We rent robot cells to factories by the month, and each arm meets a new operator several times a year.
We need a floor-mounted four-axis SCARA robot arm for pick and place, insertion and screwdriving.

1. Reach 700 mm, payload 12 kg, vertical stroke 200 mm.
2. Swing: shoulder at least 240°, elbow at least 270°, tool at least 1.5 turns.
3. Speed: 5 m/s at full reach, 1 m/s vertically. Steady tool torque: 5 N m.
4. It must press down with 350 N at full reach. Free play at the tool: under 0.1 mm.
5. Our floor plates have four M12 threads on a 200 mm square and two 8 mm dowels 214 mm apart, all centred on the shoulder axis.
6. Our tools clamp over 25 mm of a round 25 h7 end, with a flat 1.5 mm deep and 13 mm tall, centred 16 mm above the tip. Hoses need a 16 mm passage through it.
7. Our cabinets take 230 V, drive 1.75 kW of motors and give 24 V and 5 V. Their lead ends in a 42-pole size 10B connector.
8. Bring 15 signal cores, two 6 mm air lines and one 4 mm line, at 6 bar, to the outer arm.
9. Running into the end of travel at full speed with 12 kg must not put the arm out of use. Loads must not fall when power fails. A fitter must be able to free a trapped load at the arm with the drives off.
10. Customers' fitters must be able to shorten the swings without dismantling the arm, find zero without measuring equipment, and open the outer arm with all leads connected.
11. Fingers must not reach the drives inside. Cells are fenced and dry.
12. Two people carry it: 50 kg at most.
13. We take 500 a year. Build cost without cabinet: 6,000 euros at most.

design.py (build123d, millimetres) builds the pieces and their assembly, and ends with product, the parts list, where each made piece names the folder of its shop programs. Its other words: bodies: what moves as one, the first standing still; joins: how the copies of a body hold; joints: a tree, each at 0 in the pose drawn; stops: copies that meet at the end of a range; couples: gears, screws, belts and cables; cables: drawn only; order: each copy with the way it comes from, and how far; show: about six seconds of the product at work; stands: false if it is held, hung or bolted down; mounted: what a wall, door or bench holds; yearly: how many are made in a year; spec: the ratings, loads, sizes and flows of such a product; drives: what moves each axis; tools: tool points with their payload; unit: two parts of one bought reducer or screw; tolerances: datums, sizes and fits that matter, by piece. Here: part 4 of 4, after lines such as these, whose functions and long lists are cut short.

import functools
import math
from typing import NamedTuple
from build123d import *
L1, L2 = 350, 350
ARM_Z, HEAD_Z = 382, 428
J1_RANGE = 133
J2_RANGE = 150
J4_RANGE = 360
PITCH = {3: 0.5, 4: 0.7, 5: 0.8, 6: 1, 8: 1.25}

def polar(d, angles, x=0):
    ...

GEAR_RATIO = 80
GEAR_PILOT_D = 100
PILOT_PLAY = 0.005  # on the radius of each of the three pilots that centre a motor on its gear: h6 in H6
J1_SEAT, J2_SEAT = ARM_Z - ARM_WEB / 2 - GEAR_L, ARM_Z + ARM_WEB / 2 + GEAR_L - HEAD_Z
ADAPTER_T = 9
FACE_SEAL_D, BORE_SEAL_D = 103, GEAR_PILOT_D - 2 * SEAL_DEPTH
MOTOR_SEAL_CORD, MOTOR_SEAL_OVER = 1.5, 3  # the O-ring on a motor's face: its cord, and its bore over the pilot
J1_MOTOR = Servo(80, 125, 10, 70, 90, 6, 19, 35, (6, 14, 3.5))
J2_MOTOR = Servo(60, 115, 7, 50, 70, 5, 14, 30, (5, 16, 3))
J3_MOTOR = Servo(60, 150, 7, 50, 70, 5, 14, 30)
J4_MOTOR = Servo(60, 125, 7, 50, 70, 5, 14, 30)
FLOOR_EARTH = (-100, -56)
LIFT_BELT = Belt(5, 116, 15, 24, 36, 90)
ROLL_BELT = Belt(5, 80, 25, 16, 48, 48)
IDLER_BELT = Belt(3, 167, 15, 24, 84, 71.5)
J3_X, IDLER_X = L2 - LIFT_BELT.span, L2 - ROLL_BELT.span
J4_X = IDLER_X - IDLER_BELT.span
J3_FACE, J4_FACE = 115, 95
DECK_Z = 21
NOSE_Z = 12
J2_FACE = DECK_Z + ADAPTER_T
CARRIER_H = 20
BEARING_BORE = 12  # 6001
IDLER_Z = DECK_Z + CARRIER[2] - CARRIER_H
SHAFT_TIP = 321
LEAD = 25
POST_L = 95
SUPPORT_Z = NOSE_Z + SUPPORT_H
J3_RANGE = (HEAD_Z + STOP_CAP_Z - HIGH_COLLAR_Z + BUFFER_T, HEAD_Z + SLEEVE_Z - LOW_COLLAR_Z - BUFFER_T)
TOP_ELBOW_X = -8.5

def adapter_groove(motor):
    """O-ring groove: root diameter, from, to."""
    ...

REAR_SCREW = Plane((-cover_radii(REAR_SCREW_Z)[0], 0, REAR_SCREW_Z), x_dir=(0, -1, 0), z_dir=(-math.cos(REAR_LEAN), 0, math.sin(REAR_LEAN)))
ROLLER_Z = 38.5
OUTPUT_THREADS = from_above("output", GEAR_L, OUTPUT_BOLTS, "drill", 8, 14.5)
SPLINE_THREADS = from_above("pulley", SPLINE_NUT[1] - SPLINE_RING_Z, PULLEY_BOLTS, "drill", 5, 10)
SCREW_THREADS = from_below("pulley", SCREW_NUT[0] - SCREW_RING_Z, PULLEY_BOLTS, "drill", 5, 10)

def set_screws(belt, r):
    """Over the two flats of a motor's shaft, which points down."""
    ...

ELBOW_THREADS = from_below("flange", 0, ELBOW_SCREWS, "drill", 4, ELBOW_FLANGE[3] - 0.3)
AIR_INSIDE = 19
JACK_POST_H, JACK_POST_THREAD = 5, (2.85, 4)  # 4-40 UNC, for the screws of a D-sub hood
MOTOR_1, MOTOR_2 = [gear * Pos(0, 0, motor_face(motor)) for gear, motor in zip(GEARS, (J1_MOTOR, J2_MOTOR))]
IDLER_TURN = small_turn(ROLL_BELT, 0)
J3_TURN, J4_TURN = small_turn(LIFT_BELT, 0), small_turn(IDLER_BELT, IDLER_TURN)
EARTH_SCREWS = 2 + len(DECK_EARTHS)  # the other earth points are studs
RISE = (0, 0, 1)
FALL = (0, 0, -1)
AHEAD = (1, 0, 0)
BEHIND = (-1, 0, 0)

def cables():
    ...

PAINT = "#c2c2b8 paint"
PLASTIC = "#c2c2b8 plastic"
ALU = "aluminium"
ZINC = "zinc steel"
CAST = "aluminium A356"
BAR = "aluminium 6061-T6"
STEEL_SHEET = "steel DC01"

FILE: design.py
MADE = {
    "Base": (CAST, PAINT), "First arm": (CAST, PAINT), "Frame": (CAST, PAINT), "Nut support": (CAST, ALU), "Cover": ("PC-ABS V0", PLASTIC),
    "Nut cover": ("PC-ABS", PLASTIC),
    "Bottom plate": (STEEL_SHEET, ZINC), "Rear panel": (STEEL_SHEET, PAINT), "User panel": (STEEL_SHEET, PAINT),
    "Base bracket": (STEEL_SHEET, ZINC), "Head bracket": (STEEL_SHEET, ZINC),
    "Panel stay": (STEEL_SHEET, ZINC), "Motor plate": ("mild steel S235", ZINC), "Arm cap": ("aluminium 5052-H32", PAINT),
    "Neck ring": (BAR, ALU), "J1 adapter": (BAR, ALU), "J2 adapter": (BAR, ALU),
    "J1 spacer": ("steel C45", "blackened steel"), "J2 spacer": ("steel C45", "blackened steel"),
    "End washer": ("steel C45", "blackened steel"), "Idler shaft": ("steel C45", "blackened steel"),
    "Collar": ("steel C45", "nickel"), "Collar buffer": ("rubber NBR", "#c2c2b8 rubber"), "Stop buffer": ("TPU", "black rubber"),
    "Spline pulley": (BAR, ALU), "Screw pulley": (BAR, ALU),
    "Idler pulley": (BAR, ALU), "Idler carrier": (BAR, ALU), "J3 stand": (BAR, ALU), "J4 stand": (BAR, ALU),
    "Battery board": ("FR4", "green plastic"), "Brake board": ("FR4", "green plastic"),
    "Shaft guard": ("ABS", PLASTIC), "Stop block": ("alloy steel 42CrMo4", "blackened steel"), "Short stop buffer": ("TPU", "black rubber"),
    "Stop sleeve": ("steel C45", "nickel"), "Idler spacer": ("steel C45", "blackened steel"), "Harness anchor": (STEEL_SHEET, ZINC),
    "Hub cap": ("aluminium 5052-H32", PAINT), "Stop cap": ("steel C45", "blackened steel"), "Buffer shoe": (BAR, ALU),
    "Lift buffer": ("TPU", "black rubber")}
STANDARD = {
    "ISO4762 M3x6": ["Board screw"], "ISO4762 M4x8": ["Bracket screw", "Earth screw"], "ISO4762 M4x10": ["Elbow screw"],
    "ISO4762 M4x16": ["Socket screw", "Nut screw"],
    "ISO4762 M5x12": ["Motor screw"], "ISO4762 M5x16": ["J2 motor screw", "End screw", "Pulley screw", "Support screw", "Plate screw"],
    "ISO4762 M5x20": ["Adapter screw", "Clamp screw", "Carrier screw", "Stay screw"],
    "ISO4762 M5x25": ["Stand screw"], "ISO4762 M6x20": ["J1 motor screw"], "ISO4762 M6x25": ["Neck screw", "Gear screw"],
    "ISO4762 M6x30": ["Stop screw"], "ISO4762 M8x25": ["Output screw"],
    "ISO10511 M3": ["D-sub nut"], "ISO7380 M3x10": ["Nut cover screw"],
    "ISO7380 M4x8": ["Bottom screw", "Insert screw"], "ISO7380 M4x10": ["Panel screw", "Cover screw", "User panel screw"],
    "ISO10642 M3x8": ["Cap screw"], "ISO4026 M4x6": ["Set screw"], "ISO4017 M4x16": ["Tension screw"], "ISO4035 M4": ["Tension nut"],
    "ISO7089 M4": ["Earth washer"], "ISO7089 M5": ["Slot washer"], "ISO7089 M8": ["Output washer"],
    "STUD M4x10": ["Earth stud"], "ISO4032 M4": ["Stud nut"],
    "ISO2338 5x16": ["Dowel"], "CLINCH M4": ["Socket nut", "Stay nut", "Earth nut"], "STANDOFF M3x8": ["Board standoff"],
    "STANDOFF M4x8": ["Cover standoff"], "INSERT M4x6": ["Insert"],
    "BEARING 6001": ["Bearing outer ring", "Bearing inner ring"], f"ORING {FACE_SEAL_D}x2": ["Face seal"],
    f"ORING {BORE_SEAL_D:.0f}x2": ["Bore seal"],
    **{f"ORING {motor.pilot + MOTOR_SEAL_OVER}x{MOTOR_SEAL_CORD}": [f"J{k} motor seal"] for k, motor in ((1, J1_MOTOR), (2, J2_MOTOR))}}
GEAR_UNIT = "strain wave reducer, cup unit 32 with crossed roller bearing and Oldham hub, 80 to 1, 118 N m"
SCREW_SPLINE = "ball screw spline 25 x 25, hollow, 480 long, two rotary nuts, 8 kN, 125 N m"
CONNECTOR = "heavy-duty connector size 10B, 42 poles and earth, 10 A 250 V, with hood and two latches"
RING_TERMINAL = "crimp ring terminal M4, blue, 1.5-2.5 mm2"
SERVOS = ["AC servo motor 750 W 200 V, 2.39 N m, with oil seal, 17-bit absolute encoder",
          "AC servo motor 400 W 200 V, 1.27 N m, with oil seal, 17-bit absolute encoder",
          "AC servo motor 400 W 200 V, 1.27 N m, 24 V spring brake 1.3 N m, 17-bit absolute encoder",
          "AC servo motor 200 W 200 V, 0.64 N m, 24 V spring brake 1.3 N m, 17-bit absolute encoder"]


def unit(name, material, finish, grams, *threads, **more):
    return {"bought": name, "material": material, "finish": finish, "grams": grams, **({"threads": list(threads)} if threads else {}),
            **more}


def thread(male, d, pitch, z0, z1, x=0):
    return {"male": male, "d": d, "pitch": pitch, "from": [x, 0, z0], "to": [x, 0, z1]}


def tapped(places, d, z0, z1):
    return [{"male": False, "d": d, "pitch": PITCH[d], "from": list((p * Pos(0, 0, z0)).position),
             "to": list((p * Pos(0, 0, z1)).position)} for p in places]


def threads_of(holes):
    return tapped(holes.places, holes.d, 0, -holes.depth)


def belt_name(belt):
    return f"timing belt HTD {belt.pitch}M, {belt.width} wide, endless, {belt.pitch * belt.teeth} long"


def pulley_name(belt, bore):
    return f"timing pulley HTD {belt.pitch}M, {belt.small} teeth, {belt.width} mm belt, bore {bore}"


BOUGHT = {
    "Gear housing": unit(GEAR_UNIT, "alloy steel", "grey steel", 1450), "Circular spline": unit(GEAR_UNIT, "cast iron", "grey steel", 380),
    "Flexspline": unit(GEAR_UNIT, "alloy steel", "bright steel", 180),
    "Gear output": unit(GEAR_UNIT, "bearing steel", "bright steel", 880, *threads_of(OUTPUT_THREADS)),
    "J1 wave generator": unit(GEAR_UNIT, "bearing steel", "bright steel", 300),
    "J2 wave generator": unit(GEAR_UNIT, "bearing steel", "bright steel", 310),
    **{f"J{k + 1} motor": unit(SERVOS[k], "aluminium", "black paint", grams) for k, grams in enumerate((1900, 950, 1350, 1050))},
    **{f"J{k + 1} rotor": unit(SERVOS[k], "steel", "bright steel", grams,
                               *[thread(False, 5, PITCH[5], motor.shaft_l, motor.shaft_l - 14)] * bool(motor.key))
       for k, (motor, grams) in enumerate(((J1_MOTOR, 650), (J2_MOTOR, 320), (J3_MOTOR, 380), (J4_MOTOR, 260)))},
    "Shaft": unit(SCREW_SPLINE, "bearing steel", "bright steel", 790), "Nut ring": unit(SCREW_SPLINE, "bearing steel", "bright steel", 190),
    "Spline nut": unit(SCREW_SPLINE, "bearing steel", "bright steel", 300, *threads_of(SPLINE_THREADS)),
    "Screw nut": unit(SCREW_SPLINE, "bearing steel", "bright steel", 320, *threads_of(SCREW_THREADS)),
    "J1 key": unit("parallel key DIN6885 A 6 x 6 x 14, steel C45", "steel", "bright steel", 3.6),
    "J2 key": unit("parallel key DIN6885 A 5 x 5 x 16, steel C45", "steel", "bright steel", 2.9),
    "Idler key": unit("parallel key DIN6885 A 4 x 4 x 40, steel C45", "steel", "bright steel", 4.9),
    "Circlip": unit("shaft circlip DIN 471 12 x 1, groove 11.5 x 1.1", "spring steel", "blackened steel", 0.5, flexible=True),
    "Shaft circlip": unit("shaft circlip DIN 471 25 x 1.2, groove 23.9 x 1.3", "spring steel", "blackened steel", 1.8, flexible=True),
    "Bore circlip": unit("bore circlip DIN 472 28 x 1.2, groove 29.4 x 1.3", "spring steel", "blackened steel", 1.8, flexible=True),
    "Lock washer": unit("spring lock washer M4, DIN 127 B, 4.1 x 7.6 x 0.9", "spring steel", ZINC, 0.2),
    "J3 pulley": unit(pulley_name(LIFT_BELT, J3_MOTOR.shaft), "aluminium 6061", ALU, 55, *tapped(set_screws(LIFT_BELT, 0), 4, 7, 13.5)),
    "J4 pulley": unit(pulley_name(IDLER_BELT, J4_MOTOR.shaft), "aluminium 6061", ALU, 20, *tapped(set_screws(IDLER_BELT, 0), 4, 7, 13)),
    "Idler pinion": unit(pulley_name(ROLL_BELT, BEARING_BORE) + ", keyway", "steel", "blackened steel", 67),
    **{name: unit(belt_name(belt), "rubber", "black rubber", grams, flexible=True)
       for name, belt, grams in (("Lift belt", LIFT_BELT, 30), ("Roll belt", ROLL_BELT, 34), ("Idler belt", IDLER_BELT, 17))},
    "Main socket": unit(CONNECTOR, "aluminium", PAINT, 190), "Main hood": unit(CONNECTOR, "aluminium", PAINT, 240),
    "Latch": unit(CONNECTOR, "steel", ZINC, 28),
    "Base elbow": unit("flanged conduit elbow, 90 degrees, with M4 inserts, for 34 mm conduit", "PA6", PLASTIC, 70,
                       *threads_of(ELBOW_THREADS)),
    "Head elbow": unit("conduit elbow, 90 degrees, M36 x 1.5, for 34 mm conduit", "PA6", PLASTIC, 55,
                       thread(True, 36, 1.5, 0, -11, TOP_ELBOW_X)),
    "Elbow nut": unit("hex lock nut M36x1.5, 41 across flats, 5 high", "brass", "nickel", 18, thread(False, 36, 1.5, 0, 5)),
    "Release button": unit("panel push button 22 mm, momentary, domed, 5 A, lit 24 V", "stainless steel", PLASTIC, 35,
                           thread(True, 22, 1, 0, -14)),
    "Button nut": unit("hex lock nut M22x1, 26 across flats, 2.5 high", "brass", "nickel", 4, thread(False, 22, 1, 0, 2.5)),
    "Air union 6": unit("push-in bulkhead union M14x1, 6 mm tube, 10 bar", "brass", "nickel", 24, thread(True, 14, 1, 0, 3 - AIR_INSIDE)),
    "Air union 4": unit("push-in bulkhead union M12x1, 4 mm tube, 10 bar", "brass", "nickel", 16, thread(True, 12, 1, 0, 3 - AIR_INSIDE)),
    "Long air union 4": unit("push-in bulkhead union M12x1, long, 4 mm tube, 10 bar", "brass", "nickel", 18,
                             thread(True, 12, 1, 0, 3 - AIR_INSIDE)),
    "Union nut 14": unit("hex lock nut M14x1, 17 across flats, 4 high", "brass", "nickel", 3, thread(False, 14, 1, 0, 4)),
    "Union nut 12": unit("hex lock nut M12x1, 15 across flats, 2.5 high", "brass", "nickel", 2, thread(False, 12, 1, 0, 2.5)),
    "D-sub": unit("D-sub socket, 15 poles, 3 A, with dust cap", "steel", "nickel", 12),
    "D-sub screw": unit("D-sub jack post, 5 across flats, M3 x 8 stud, 4-40 UNC socket", "brass", "nickel", 1,
                        thread(True, 3, PITCH[3], 0, -8),
                        thread(False, JACK_POST_THREAD[0], 0.635, JACK_POST_H, JACK_POST_H - JACK_POST_THREAD[1])),
    "Power plug": unit("servo power plug, 6 poles, keyed, 15 A peak", "PBT-GF30", "black plastic", 6),
    "Encoder plug": unit("servo encoder plug, 6 poles and screen, keyed", "PBT-GF30", "black plastic", 4),
    "Angled power plug": unit("servo power plug, angled, 6 poles, keyed, 15 A peak", "PBT-GF30", "black plastic", 6),
    "Angled encoder plug": unit("servo encoder plug, angled, 6 poles and screen, keyed", "PBT-GF30", "black plastic", 4),
    "Battery": unit("primary lithium cell ER14505, 3.6 V 2.6 Ah, with protection, lead and plug", "steel", "purple plastic", 19),
    "Battery tie": unit("cable tie 3.6 x 140, nylon, 180 N", "PA6", "white plastic", 0.5, flexible=True),
    "Harness tie": unit("cable tie 3.6 x 140, nylon, 180 N", "PA6", "white plastic", 0.6, flexible=True),
    "Earth lug": unit(RING_TERMINAL, "copper", "tin", 0.7), "Lug sleeve": unit(RING_TERMINAL, "PVC", "blue plastic", 0.1),
    "Cover post": unit("male-female hexagon standoff M4 x 95 + 8, 8 across flats, aluminium", "aluminium", ALU, 14,
                       thread(True, 4, PITCH[4], 0, -8), thread(False, 4, PITCH[4], POST_L, POST_L - 10))}


def n(name, first=1, last=None):
    """The names of a run of copies."""
    return [f"{name}-{k}" for k in range(first, (last or first) + 1)]


def put(names, way=RISE, travel=60, **more):
    return {"put": names, "from": list(way), "travel": travel, **more}


def group(name, first, *steps):
    return {"group": name, "steps": [{"put": first}, *steps]}


def looped(names):
    return {"put": names, "in_place": "wound"}


def rotor_group(k, *first):
    """An arm motor on its adapter, with its wave generator."""
    j, (out, behind) = f"J{k}", ((RISE, FALL), (FALL, RISE))[k - 1]
    return group(f"{j} motor set", n(f"{j} adapter"), put(n("Bore seal", k), out), put(n(f"{j} motor seal"), behind), *first,
                 put(n(f"{j} motor") + n(f"{j} rotor"), behind, 200), put(n(f"{j} motor screw", 1, 4), behind, 140),
                 put(n(f"{j} spacer"), out), put(n(f"{j} key"), AHEAD, 6, path=[[5, 0, 0], [0, 0, 40 * out[2]]]),
                 put(n(f"{j} wave generator"), out), put(n("End washer", k), out), put(n("End screw", k), out))


def gear_steps(k):
    """A gear unit on its seat, with its stop."""
    out = (RISE, FALL)[k - 1]
    return [put(n("Face seal", k), out),
            put([c for name in ("Gear housing", "Circular spline", "Flexspline", "Gear output") for c in n(name, k)], out),
            put(n("Gear screw", 10 * k - 9, 10 * k), out), put(n("Stop block", k), out), put(n("Stop screw", 2 * k - 1, 2 * k), out)]


PADS = n("Stop buffer") + n("Short stop buffer")


def hub_steps(k):
    """A buffer pack, bonded aside, into its window; the cap then shuts it in."""
    out = (RISE, FALL)[k - 1]
    return [group(f"J{k} buffer pack", [PADS[k - 1]], put(n("Buffer shoe", 2 * k - 1, 2 * k), out)), put([f"@J{k} buffer pack"], out),
            put(n("Hub cap", k), out, 20), put(n("Cap screw", 4 * k - 3, 4 * k), out, 20)]


def belt_motor_group(k):
    """The J3 or J4 motor on its plate, with its pulley."""
    j, i = f"J{k}", k - 2
    turn = (J3_TURN, J4_TURN)[i - 1]
    return group(f"{j} motor set", n(f"{j} motor") + n(f"{j} rotor"), put(n(f"{j} pulley"), FALL),
                 *[put(n("Set screw", 2 * i - 1 + s), (*polar(2, [turn - 90 * s])[0], 0), 20) for s in (0, 1)],
                 put(n("Motor plate", i), FALL), put(n("Motor screw", 4 * i - 3, 4 * i), RISE, 160))


def belt_motor_steps(k):
    i = k - 2
    return [put([f"@J{k} motor set"], RISE, 150), put(n("Slot washer", 4 * i - 3, 4 * i)), put(n("Plate screw", 4 * i - 3, 4 * i))]


def stand_group(k, side):
    i = 2 * (k - 3) + side
    return group(f"J{k} stand {side}", n(f"J{k} stand", side), put(n("Tension nut", i), AHEAD, 20), put(n("Tension screw", i), AHEAD, 30))


def earth_steps(k, way, **more):
    last = n("Earth screw", k) if k <= EARTH_SCREWS else n("Stud nut", k - EARTH_SCREWS)
    layers = (n("Earth washer", k), n("Earth lug", k) + n("Lug sleeve", k), n("Lock washer", k), last)
    return [put(copies, way, 20, **more) for copies in layers]


def collar_steps(k):
    out = (FALL, RISE)[k - 1]
    return [put(n("Collar buffer", k), out), put(n("Collar", k), out), put(n("Clamp screw", k), AHEAD, 40)]


LEAN_OUT = tuple(REAR_SCREW.z_dir)
LEAN_IN = tuple(-REAR_SCREW.z_dir)
# Screws of 5 mm and more are class 12.9; they and the set screws go in with medium threadlocker.
# The two nuts are fitted on their transport sleeves, which the shaft then pushes out. The screw nut's six screws stay finger tight
# until the shaft has been run through its stroke and has drawn that nut into line.
# The roll belt is tensioned and its carrier clamped before the idler belt is tensioned.
# The harness goes through elbow, anchor, nut and the cover's opening before it is plugged in; these wait on the conduit until their turn.
ORDER = [
    {"put": n("Base")}, *earth_steps(2, RISE, path=[[0, 0, 60], [0, -FLOOR_EARTH[1], 0], [-120, 0, 0]]),
    rotor_group(1),
    group("J1 drive", n("Neck ring"), *gear_steps(1), put(["@J1 motor set"], FALL, 80), put(n("Adapter screw", 1, 8), FALL, 140)),
    put(n("Dowel", 3)), put(["@J1 drive"], RISE, 200), put(n("Neck screw", 1, 8)), put(n("Power plug") + n("Encoder plug"), BEHIND, 150),
    group("base bracket", n("Base bracket"), put(n("Socket nut", 1, 2), AHEAD, 10), put(n("Earth nut"), AHEAD, 10), *earth_steps(1, BEHIND),
          put(n("Board standoff", 1, 4), FALL, 20), put(n("Battery board")), put(n("Board screw", 1, 4)), put(n("Battery")),
          {"put": n("Battery tie") + n("Harness tie"), "in_place": "tied"}),
    group("rear panel", n("Rear panel"), put(n("Socket nut", 3, 4), AHEAD, 10), put(n("Base elbow"), BEHIND),
          put(n("Elbow screw", 1, 4), AHEAD), put(n("Air union 6", 1, 2) + n("Air union 4"), BEHIND),
          put(n("Union nut 14", 1, 2) + n("Union nut 12"), AHEAD), put(n("D-sub"), BEHIND), put(n("D-sub screw", 1, 2), BEHIND),
          put(n("D-sub nut", 1, 2), AHEAD), put(n("Main socket") + n("Main hood") + n("Latch", 1, 2), BEHIND),
          put(["@base bracket"], AHEAD), put(n("Socket screw", 1, 4), BEHIND, 100)),
    put(["@rear panel"], BEHIND, 120), put(n("Panel screw", 1, 8), BEHIND), put(n("Bottom plate"), FALL, 20),
    put(n("Bottom screw", 1, 6), FALL, 20),
    put(n("First arm")), put(n("Output washer", 1, 8)), put(n("Output screw", 1, 8)),
    group("head bracket", n("Head bracket"), put(n("Cover standoff"), LEAN_IN, 20)),
    rotor_group(2, put(["@head bracket"]), put(n("Bracket screw", 1, 2), RISE, 20)),
    belt_motor_group(3), belt_motor_group(4), *[stand_group(k, side) for k in (3, 4) for side in (1, 2)],
    # Each bearing is pressed on by its inner ring alone
    group("idler shaft", n("Idler shaft"), put(n("Bearing outer ring", 2) + n("Bearing inner ring", 2), FALL, 30),
          put(n("Idler spacer"), FALL, 30)),
    group("idler", n("Idler carrier"), put(n("Bore circlip"), FALL, 20), put(n("Bore circlip", 2), RISE, 20), put(["@idler shaft"]),
          put(n("Bearing outer ring") + n("Bearing inner ring"), FALL, 20),
          put(n("Circlip"), FALL, 10), put(n("Idler key"), (*polar(2, [IDLER_TURN])[0], 0), 20), put(n("Idler pinion")),
          put(n("Idler pulley")), put(n("End washer", 3)), put(n("End screw", 3)),
          put(n("Tension nut", 5, 6), AHEAD, 20), put(n("Tension screw", 5, 6), AHEAD, 30)),
    group("nut support", n("Nut support"), put(n("Nut ring", 2) + n("Screw nut")), put(n("Nut screw", 7, 12)),
          put(n("Screw pulley"), FALL, 120), put(n("Pulley screw", 5, 8), FALL, 120), put(n("Cover post", 1, 2))),
    group("plain stay", n("Panel stay"), put(n("Stay nut", 1, 2), FALL, 10)),
    group("board stay", n("Panel stay", 2), put(n("Stay nut", 3, 4), FALL, 10), put(n("Board standoff", 5, 8), (0, -1, 0), 20),
          put(n("Brake board"), (0, 1, 0), 20), put(n("Board screw", 5, 8), (0, 1, 0), 20)),
    group("second arm", n("Frame"), *[step for k in (3, 4, 5) for step in earth_steps(k, RISE)], *gear_steps(2),
          put(["@J2 motor set"], RISE, 100),
          put(n("Adapter screw", 9, 12)),
          put(n("Nut ring") + n("Spline nut"), RISE, 100), put(n("Nut screw", 1, 6)), put(n("Spline pulley")), put(n("Pulley screw", 1, 4)),
          put(n("Stop sleeve"), FALL, 30), put(n("Dowel", 1, 2)),
          put(["@idler"]), put(n("Slot washer", 9, 12)), put(n("Carrier screw", 1, 4)), looped(n("Roll belt")),
          put([f"@J{k} stand {side}" for k in (3, 4) for side in (1, 2)]), put(n("Stand screw", 1, 8), FALL), *belt_motor_steps(4),
          looped(n("Idler belt")),
          put(["@nut support"], RISE, 150), put(n("Support screw", 1, 4), FALL), *belt_motor_steps(3), looped(n("Lift belt")),
          put(n("Shaft"), RISE, 500), put(n("Lift buffer"), RISE, 260), put(n("Stop cap"), RISE, 260),
          put(n("Nut cover"), FALL, 130), put(n("Nut cover screw", 1, 3), FALL), *collar_steps(1),
          *collar_steps(2), put(n("Shaft circlip"), RISE, 10),
          put(n("Power plug", 2, 3) + n("Encoder plug", 2, 3), BEHIND, 30),
          put(n("Angled power plug") + n("Angled encoder plug"), BEHIND, 6, path=[[-5, 0, 0], [0, 0, 20]]),
          {"put": n("Harness tie", 2), "in_place": "tied"},
          put(["@plain stay"], RISE, 60), put(["@board stay"], RISE, 60), put(n("Stay screw", 1, 4))),
    put(["@second arm"], RISE, 80), put(n("Output washer", 9, 16), FALL), put(n("Output screw", 9, 16), FALL),
    *hub_steps(1), *hub_steps(2), put(n("Arm cap"), FALL, 20), put(n("Cap screw", 9, 12), FALL, 20),
    group("cover", n("Cover"), put(n("Insert", 1, 2), RISE, 20), put(n("Shaft guard"), RISE, 130)),
    put(["@cover"], RISE, 340), put(n("Cover screw", 1, 2)), put(n("Cover screw", 3), LEAN_OUT, 20),
    group("harness anchor", n("Harness anchor"), put(n("Earth stud"), BEHIND, 20), *earth_steps(6, AHEAD)),
    group("user panel", n("User panel"), put(n("Earth stud", 2), RISE, 20), *earth_steps(7, FALL), put(n("D-sub", 2)),
          put(n("D-sub screw", 3, 4)), put(n("D-sub nut", 3, 4), FALL), put(n("Head elbow")), put(["@harness anchor"], FALL),
          put(n("Elbow nut"), FALL, 90), {"put": n("Harness tie", 3, 4), "in_place": "tied"}, put(n("Release button")),
          put(n("Button nut"), FALL), put(n("Air union 6", 3, 4) + n("Long air union 4")),
          put(n("Union nut 14", 3, 4) + n("Union nut 12", 2), FALL)),
    put(["@user panel"], RISE, 100), put(n("User panel screw", 1, 4) + n("Insert screw", 1, 2))]


def rotor_body(k):
    return [c for name in ("rotor", "spacer", "key", "wave generator") for c in n(f"J{k} {name}")] + n("End washer", k) + n("End screw", k)


def placed(steps):
    return [c for step in steps for c in (placed(step["steps"]) if "group" in step else step["put"]) if c[0] != "@"]


MOVING = {
    "first arm": n("First arm") + PADS + n("Buffer shoe", 1, 4) + n("Hub cap", 1, 2) + n("Arm cap") + n("Cap screw", 1, 12)
                 + n("Output washer", 1, 16) + n("Output screw", 1, 16) + n("Gear output", 1, 2) + n("Flexspline", 1, 2),
    "J1 rotor": rotor_body(1), "J2 rotor": rotor_body(2),
    "spline nut": n("Spline nut") + n("Spline pulley") + n("Pulley screw", 1, 4) + n("Stop sleeve"),
    "screw nut": n("Screw nut") + n("Screw pulley") + n("Pulley screw", 5, 8),
    "shaft": n("Shaft") + n("Collar", 1, 2) + n("Collar buffer", 1, 2) + n("Clamp screw", 1, 2) + n("Shaft circlip"),
    "J3 rotor": n("J3 rotor") + n("J3 pulley") + n("Set screw", 1, 2), "J4 rotor": n("J4 rotor") + n("J4 pulley") + n("Set screw", 3, 4),
    "idler": n("Idler shaft") + n("Bearing inner ring", 1, 2) + n("Idler spacer") + n("Circlip") + n("Idler key") + n("Idler pinion")
             + n("Idler pulley") + n("End washer", 3) + n("End screw", 3)}
FIRST_OF_HEAD = [step.get("group") for step in ORDER].index("head bracket")
HEAD_COPIES = [c for c in placed(ORDER[FIRST_OF_HEAD:]) if not any(c in copies for copies in MOVING.values())]


def hinge(name, on_body, moves, x, z, reach=None):
    return {"name": name, "type": "hinge", "on": on_body, "moves": moves, "at": [x, 0, z], "axis": [0, 0, 1],
            **({"range": [-reach, reach]} if reach else {})}


def pressed(copies, into):
    return [[c, into, "press"] for c in copies]


def adapter_fits(motor):
    """The motor's pilot bore, and the spigot on both sides of its seal."""
    _, low, high = adapter_groove(motor)
    return {"features": [{"at": [motor.pilot / 2, 0, ADAPTER_T / 2], "size": "H6"},
                         *[{"at": [GEAR_PILOT_D / 2 - PILOT_PLAY, 0, z], "size": "h6"} for z in (low - 0.5, high + 0.5)]]}


J3_RATIO = LIFT_BELT.large / LIFT_BELT.small
J4_RATIO = ROLL_BELT.large / ROLL_BELT.small * IDLER_BELT.large / IDLER_BELT.small
J3_GAIN = 0.85 * J3_RATIO * 2000 * math.pi / LEAD  # newtons for each N m of the motor

product = {
    "name": "Four-axis SCARA robot, 700 mm, 12 kg",
    "yearly": 500,
    "pieces": {**{name: {"folder": name.lower().replace(" ", "_"), "material": material, "finish": finish}
                  for name, (material, finish) in MADE.items()},
               **{name: {"bought": size} for size, names in STANDARD.items() for name in names}, **BOUGHT},
    "bodies": {"base": n("Base"), "head": HEAD_COPIES, **MOVING},
    "joins": [*pressed(n("Socket nut", 1, 2) + n("Earth nut") + n("Board standoff", 1, 4), "Base bracket-1"),
              *pressed(n("Socket nut", 3, 4), "Rear panel-1"), *pressed(n("Stay nut", 1, 2), "Panel stay-1"),
              *pressed(n("Stay nut", 3, 4) + n("Board standoff", 5, 8), "Panel stay-2"), *pressed(n("Cover standoff"), "Head bracket-1"),
              *pressed(n("Insert", 1, 2), "Cover-1"), *pressed(n("Earth stud"), "Harness anchor-1"),
              *pressed(n("Earth stud", 2), "User panel-1"),
              *pressed(n("Dowel", 1, 2), "Frame-1"), *pressed(n("Dowel", 3), "Base-1"),
              *pressed(n("Bearing inner ring", 1, 2), "Idler shaft-1"),
              *[[f"{kind} plug-{i + 1}", f"J{k} motor-1", "press"] for kind in ("Power", "Encoder") for i, k in enumerate((1, 3, 4))],
              *pressed(n("Angled power plug") + n("Angled encoder plug"), "J2 motor-1"),
              *[[f"Collar-{k}", "Shaft-1", "clamp"] for k in (1, 2)], *[[f"Collar buffer-{k}", f"Collar-{k}", "glue"] for k in (1, 2)],
              *[[shoe, PADS[k // 2], "glue"] for k, shoe in enumerate(n("Buffer shoe", 1, 4))], ["Stop sleeve-1", "Spline nut-1", "glue"],
              ["Lift buffer-1", "Nut ring-2", "glue"], ["Stop cap-1", "Lift buffer-1", "glue"],
              ["Shaft guard-1", "Cover-1", "glue"], ["Battery tie-1", "Battery-1", "tie"], ["Harness tie-2", "Head bracket-1", "tie"]],
    "joints": [
        hinge("J1", "base", "first arm", 0, J1_SEAT + ROLLER_Z, J1_RANGE),
        hinge("J2", "first arm", "head", L1, HEAD_Z + J2_SEAT - ROLLER_Z, J2_RANGE),
        hinge("J4", "head", "spline nut", L1 + L2, HEAD_Z + NOSE_Z, J4_RANGE),
        {"name": "J3", "type": "slide", "on": "spline nut", "moves": "shaft", "at": [L1 + L2, 0, HEAD_Z], "axis": [0, 0, 1],
         "range": list(J3_RANGE)},
        hinge("J1 rotor", "base", "J1 rotor", 0, MOTOR_1.position.Z), hinge("J2 rotor", "head", "J2 rotor", L1, HEAD_Z + J2_FACE),
        hinge("screw nut", "head", "screw nut", L1 + L2, HEAD_Z + SUPPORT_Z),
        hinge("J3 rotor", "head", "J3 rotor", L1 + J3_X, HEAD_Z + J3_FACE),
        hinge("idler", "head", "idler", L1 + IDLER_X, HEAD_Z + IDLER_Z + CARRIER_H / 2),
        hinge("J4 rotor", "head", "J4 rotor", L1 + J4_X, HEAD_Z + J4_FACE)],
    # J1 and J2 meet their buffer packs half a degree beyond their ranges
    "stops": [{"joint": "J3", "at": J3_RANGE[0], "between": ["Collar buffer-2", "Stop cap-1"]},
              {"joint": "J3", "at": J3_RANGE[1], "between": ["Collar buffer-1", "Stop sleeve-1"]}],
    "couples": [
        {"follows": "J1 rotor", "drive": "J1", "ratio": -GEAR_RATIO, "between": ["J1 wave generator-1", "Flexspline-1"], "unit": True},
        {"follows": "J2 rotor", "drive": "J2", "ratio": GEAR_RATIO, "between": ["J2 wave generator-1", "Flexspline-2"], "unit": True},
        # The screw nut also turns with J4, degree for degree, or the shaft would climb one lead a turn
        {"follows": "screw nut", "drive": "J3", "ratio": -360 / LEAD, "between": ["Screw nut-1", "Shaft-1"], "unit": True},
        {"follows": "J3 rotor", "drive": "screw nut", "between": ["J3 pulley-1", "Screw pulley-1"], "belt": "Lift belt-1"},
        {"follows": "idler", "drive": "J4", "between": ["Idler pinion-1", "Spline pulley-1"], "belt": "Roll belt-1"},
        {"follows": "J4 rotor", "drive": "idler", "between": ["J4 pulley-1", "Idler pulley-1"], "belt": "Idler belt-1"}],
    # J1 is held to its gear's ratings, and J4's peak to what its belts bear; the rest is the motors' torque, 3 times that at peak,
    # less the gearing's losses. J1's bearing may be tilted by 313 N m in work and 1000 N m at rest: 12 kg at full reach give 180, and
    # 310 when lifted at 14 m/s2, which is the controller's limit there; pressing with 350 N gives 155, a crash at J3's peak 760
    "drives": [
        {"joint": "J1", "by": ["J1 motor-1", "J1 rotor-1"], "rated": 118, "peak": 304, "speed": 300, "brake": False},
        {"joint": "J2", "by": ["J2 motor-1", "J2 rotor-1"], "rated": round(0.75 * 1.27 * GEAR_RATIO),
         "peak": round(0.75 * 3.8 * GEAR_RATIO), "speed": 350, "brake": False},
        {"joint": "J3", "by": ["J3 motor-1", "J3 rotor-1"], "rated": round(1.27 * J3_GAIN), "peak": round(3.8 * J3_GAIN), "speed": 1100,
         "brake": True, "with": "J4"},
        {"joint": "J4", "by": ["J4 motor-1", "J4 rotor-1"], "rated": round(0.9 * 0.64 * J4_RATIO, 1), "peak": 15, "speed": 2000,
         "brake": True}],
    "tools": [{"on": "Shaft-1", "at": [L1 + L2, 0, SHAFT_TIP], "payload_kg": 12}],
    # Rails, all from the controller's cabinet, where each has its fuse, through the main socket (42 poles and earth):
    #   200 V three-phase from one servo drive for each motor: J1 5 A (15 A peak, on two poles a phase), J2 and J3 2.6 A (7.8 A),
    #     J4 1.5 A (4.5 A); a 4 x 0.75 mm2 lead to each power plug
    #   5 V, 0.6 A for the four encoders: main socket to battery board J5, then J1 to J4 to each encoder plug, with one data pair each;
    #     their screens run through on each socket's last pin, from the plugs' shells to the main socket, and are earthed at the bracket
    #   3.6 V, 0.3 mA from the lithium cell on battery board J6 (J7 takes the new cell first), through a diode and 100 ohms to all encoders,
    #     which measure it and warn under 3.1 V
    #   24 V, 0.7 A for the brakes: the cabinet's two brake relays and a steady 24 V reach brake board J1; its J3 and J4 go to the coils,
    #     in the motors' power plugs, 0.3 A each; its J2 to the release button, which opens both through diodes, and its servo-ready lamp.
    #     Each coil empties into a two-way suppressor at 33 V, so its brake closes in about 20 ms
    #   Earth: main socket to a screw each on the base bracket, the base and, through the conduit, the frame; each motor by its fourth core;
    #     a lead each from the frame to a stud in the harness anchor and one in the user panel, which stay on when the panel is lifted
    #   Emergency stop and door switches reach the cabinet on two channels; they cut the drives and the brake outputs, so the brakes close
    #   For the user: 15 cores from D-sub to D-sub, two 6 mm air tubes and one of 4 mm, 6 bar
    "cables": cables(),
    "order": ORDER,
    "show": [{"move": {"J1": -55, "J2": -50}, "seconds": 1.1}, {"move": {"J3": -170}, "seconds": 0.6}, {"move": {"J3": 0}, "seconds": 0.6},
             {"move": {"J1": 45, "J2": 105, "J4": 360}, "seconds": 1.5}, {"move": {"J3": -190}, "seconds": 0.6},
             {"move": {"J3": 0}, "seconds": 0.6},
             {"move": {"J1": 0, "J2": 0, "J4": 0}, "seconds": 1.1}],
    "stands": False, "mounted": ["Base-1"],
    # The pilots that centre each arm motor on its gear
    "tolerances": {"J1 adapter": adapter_fits(J1_MOTOR), "J2 adapter": adapter_fits(J2_MOTOR),
                   "Neck ring": {"features": [{"at": [GEAR_PILOT_D / 2, 0, 0], "size": "H6"}]},
                   "Frame": {"features": [{"at": [GEAR_PILOT_D / 2, 0, (J2_SEAT + DECK_Z) / 2], "size": "H6"}]}},
    "spec": {"grams": 40000, "volts": 230, "watts": 1750,
             "loads": [{"on": "Shaft-1", "newtons": 350, "way": [0, 0, 1], "at": [L1 + L2, 0, SHAFT_TIP]},
                       {"on": "Shaft-1", "newtons": 120, "way": [0, 0, -1], "at": [L1 + L2, 0, SHAFT_TIP]}]},
}
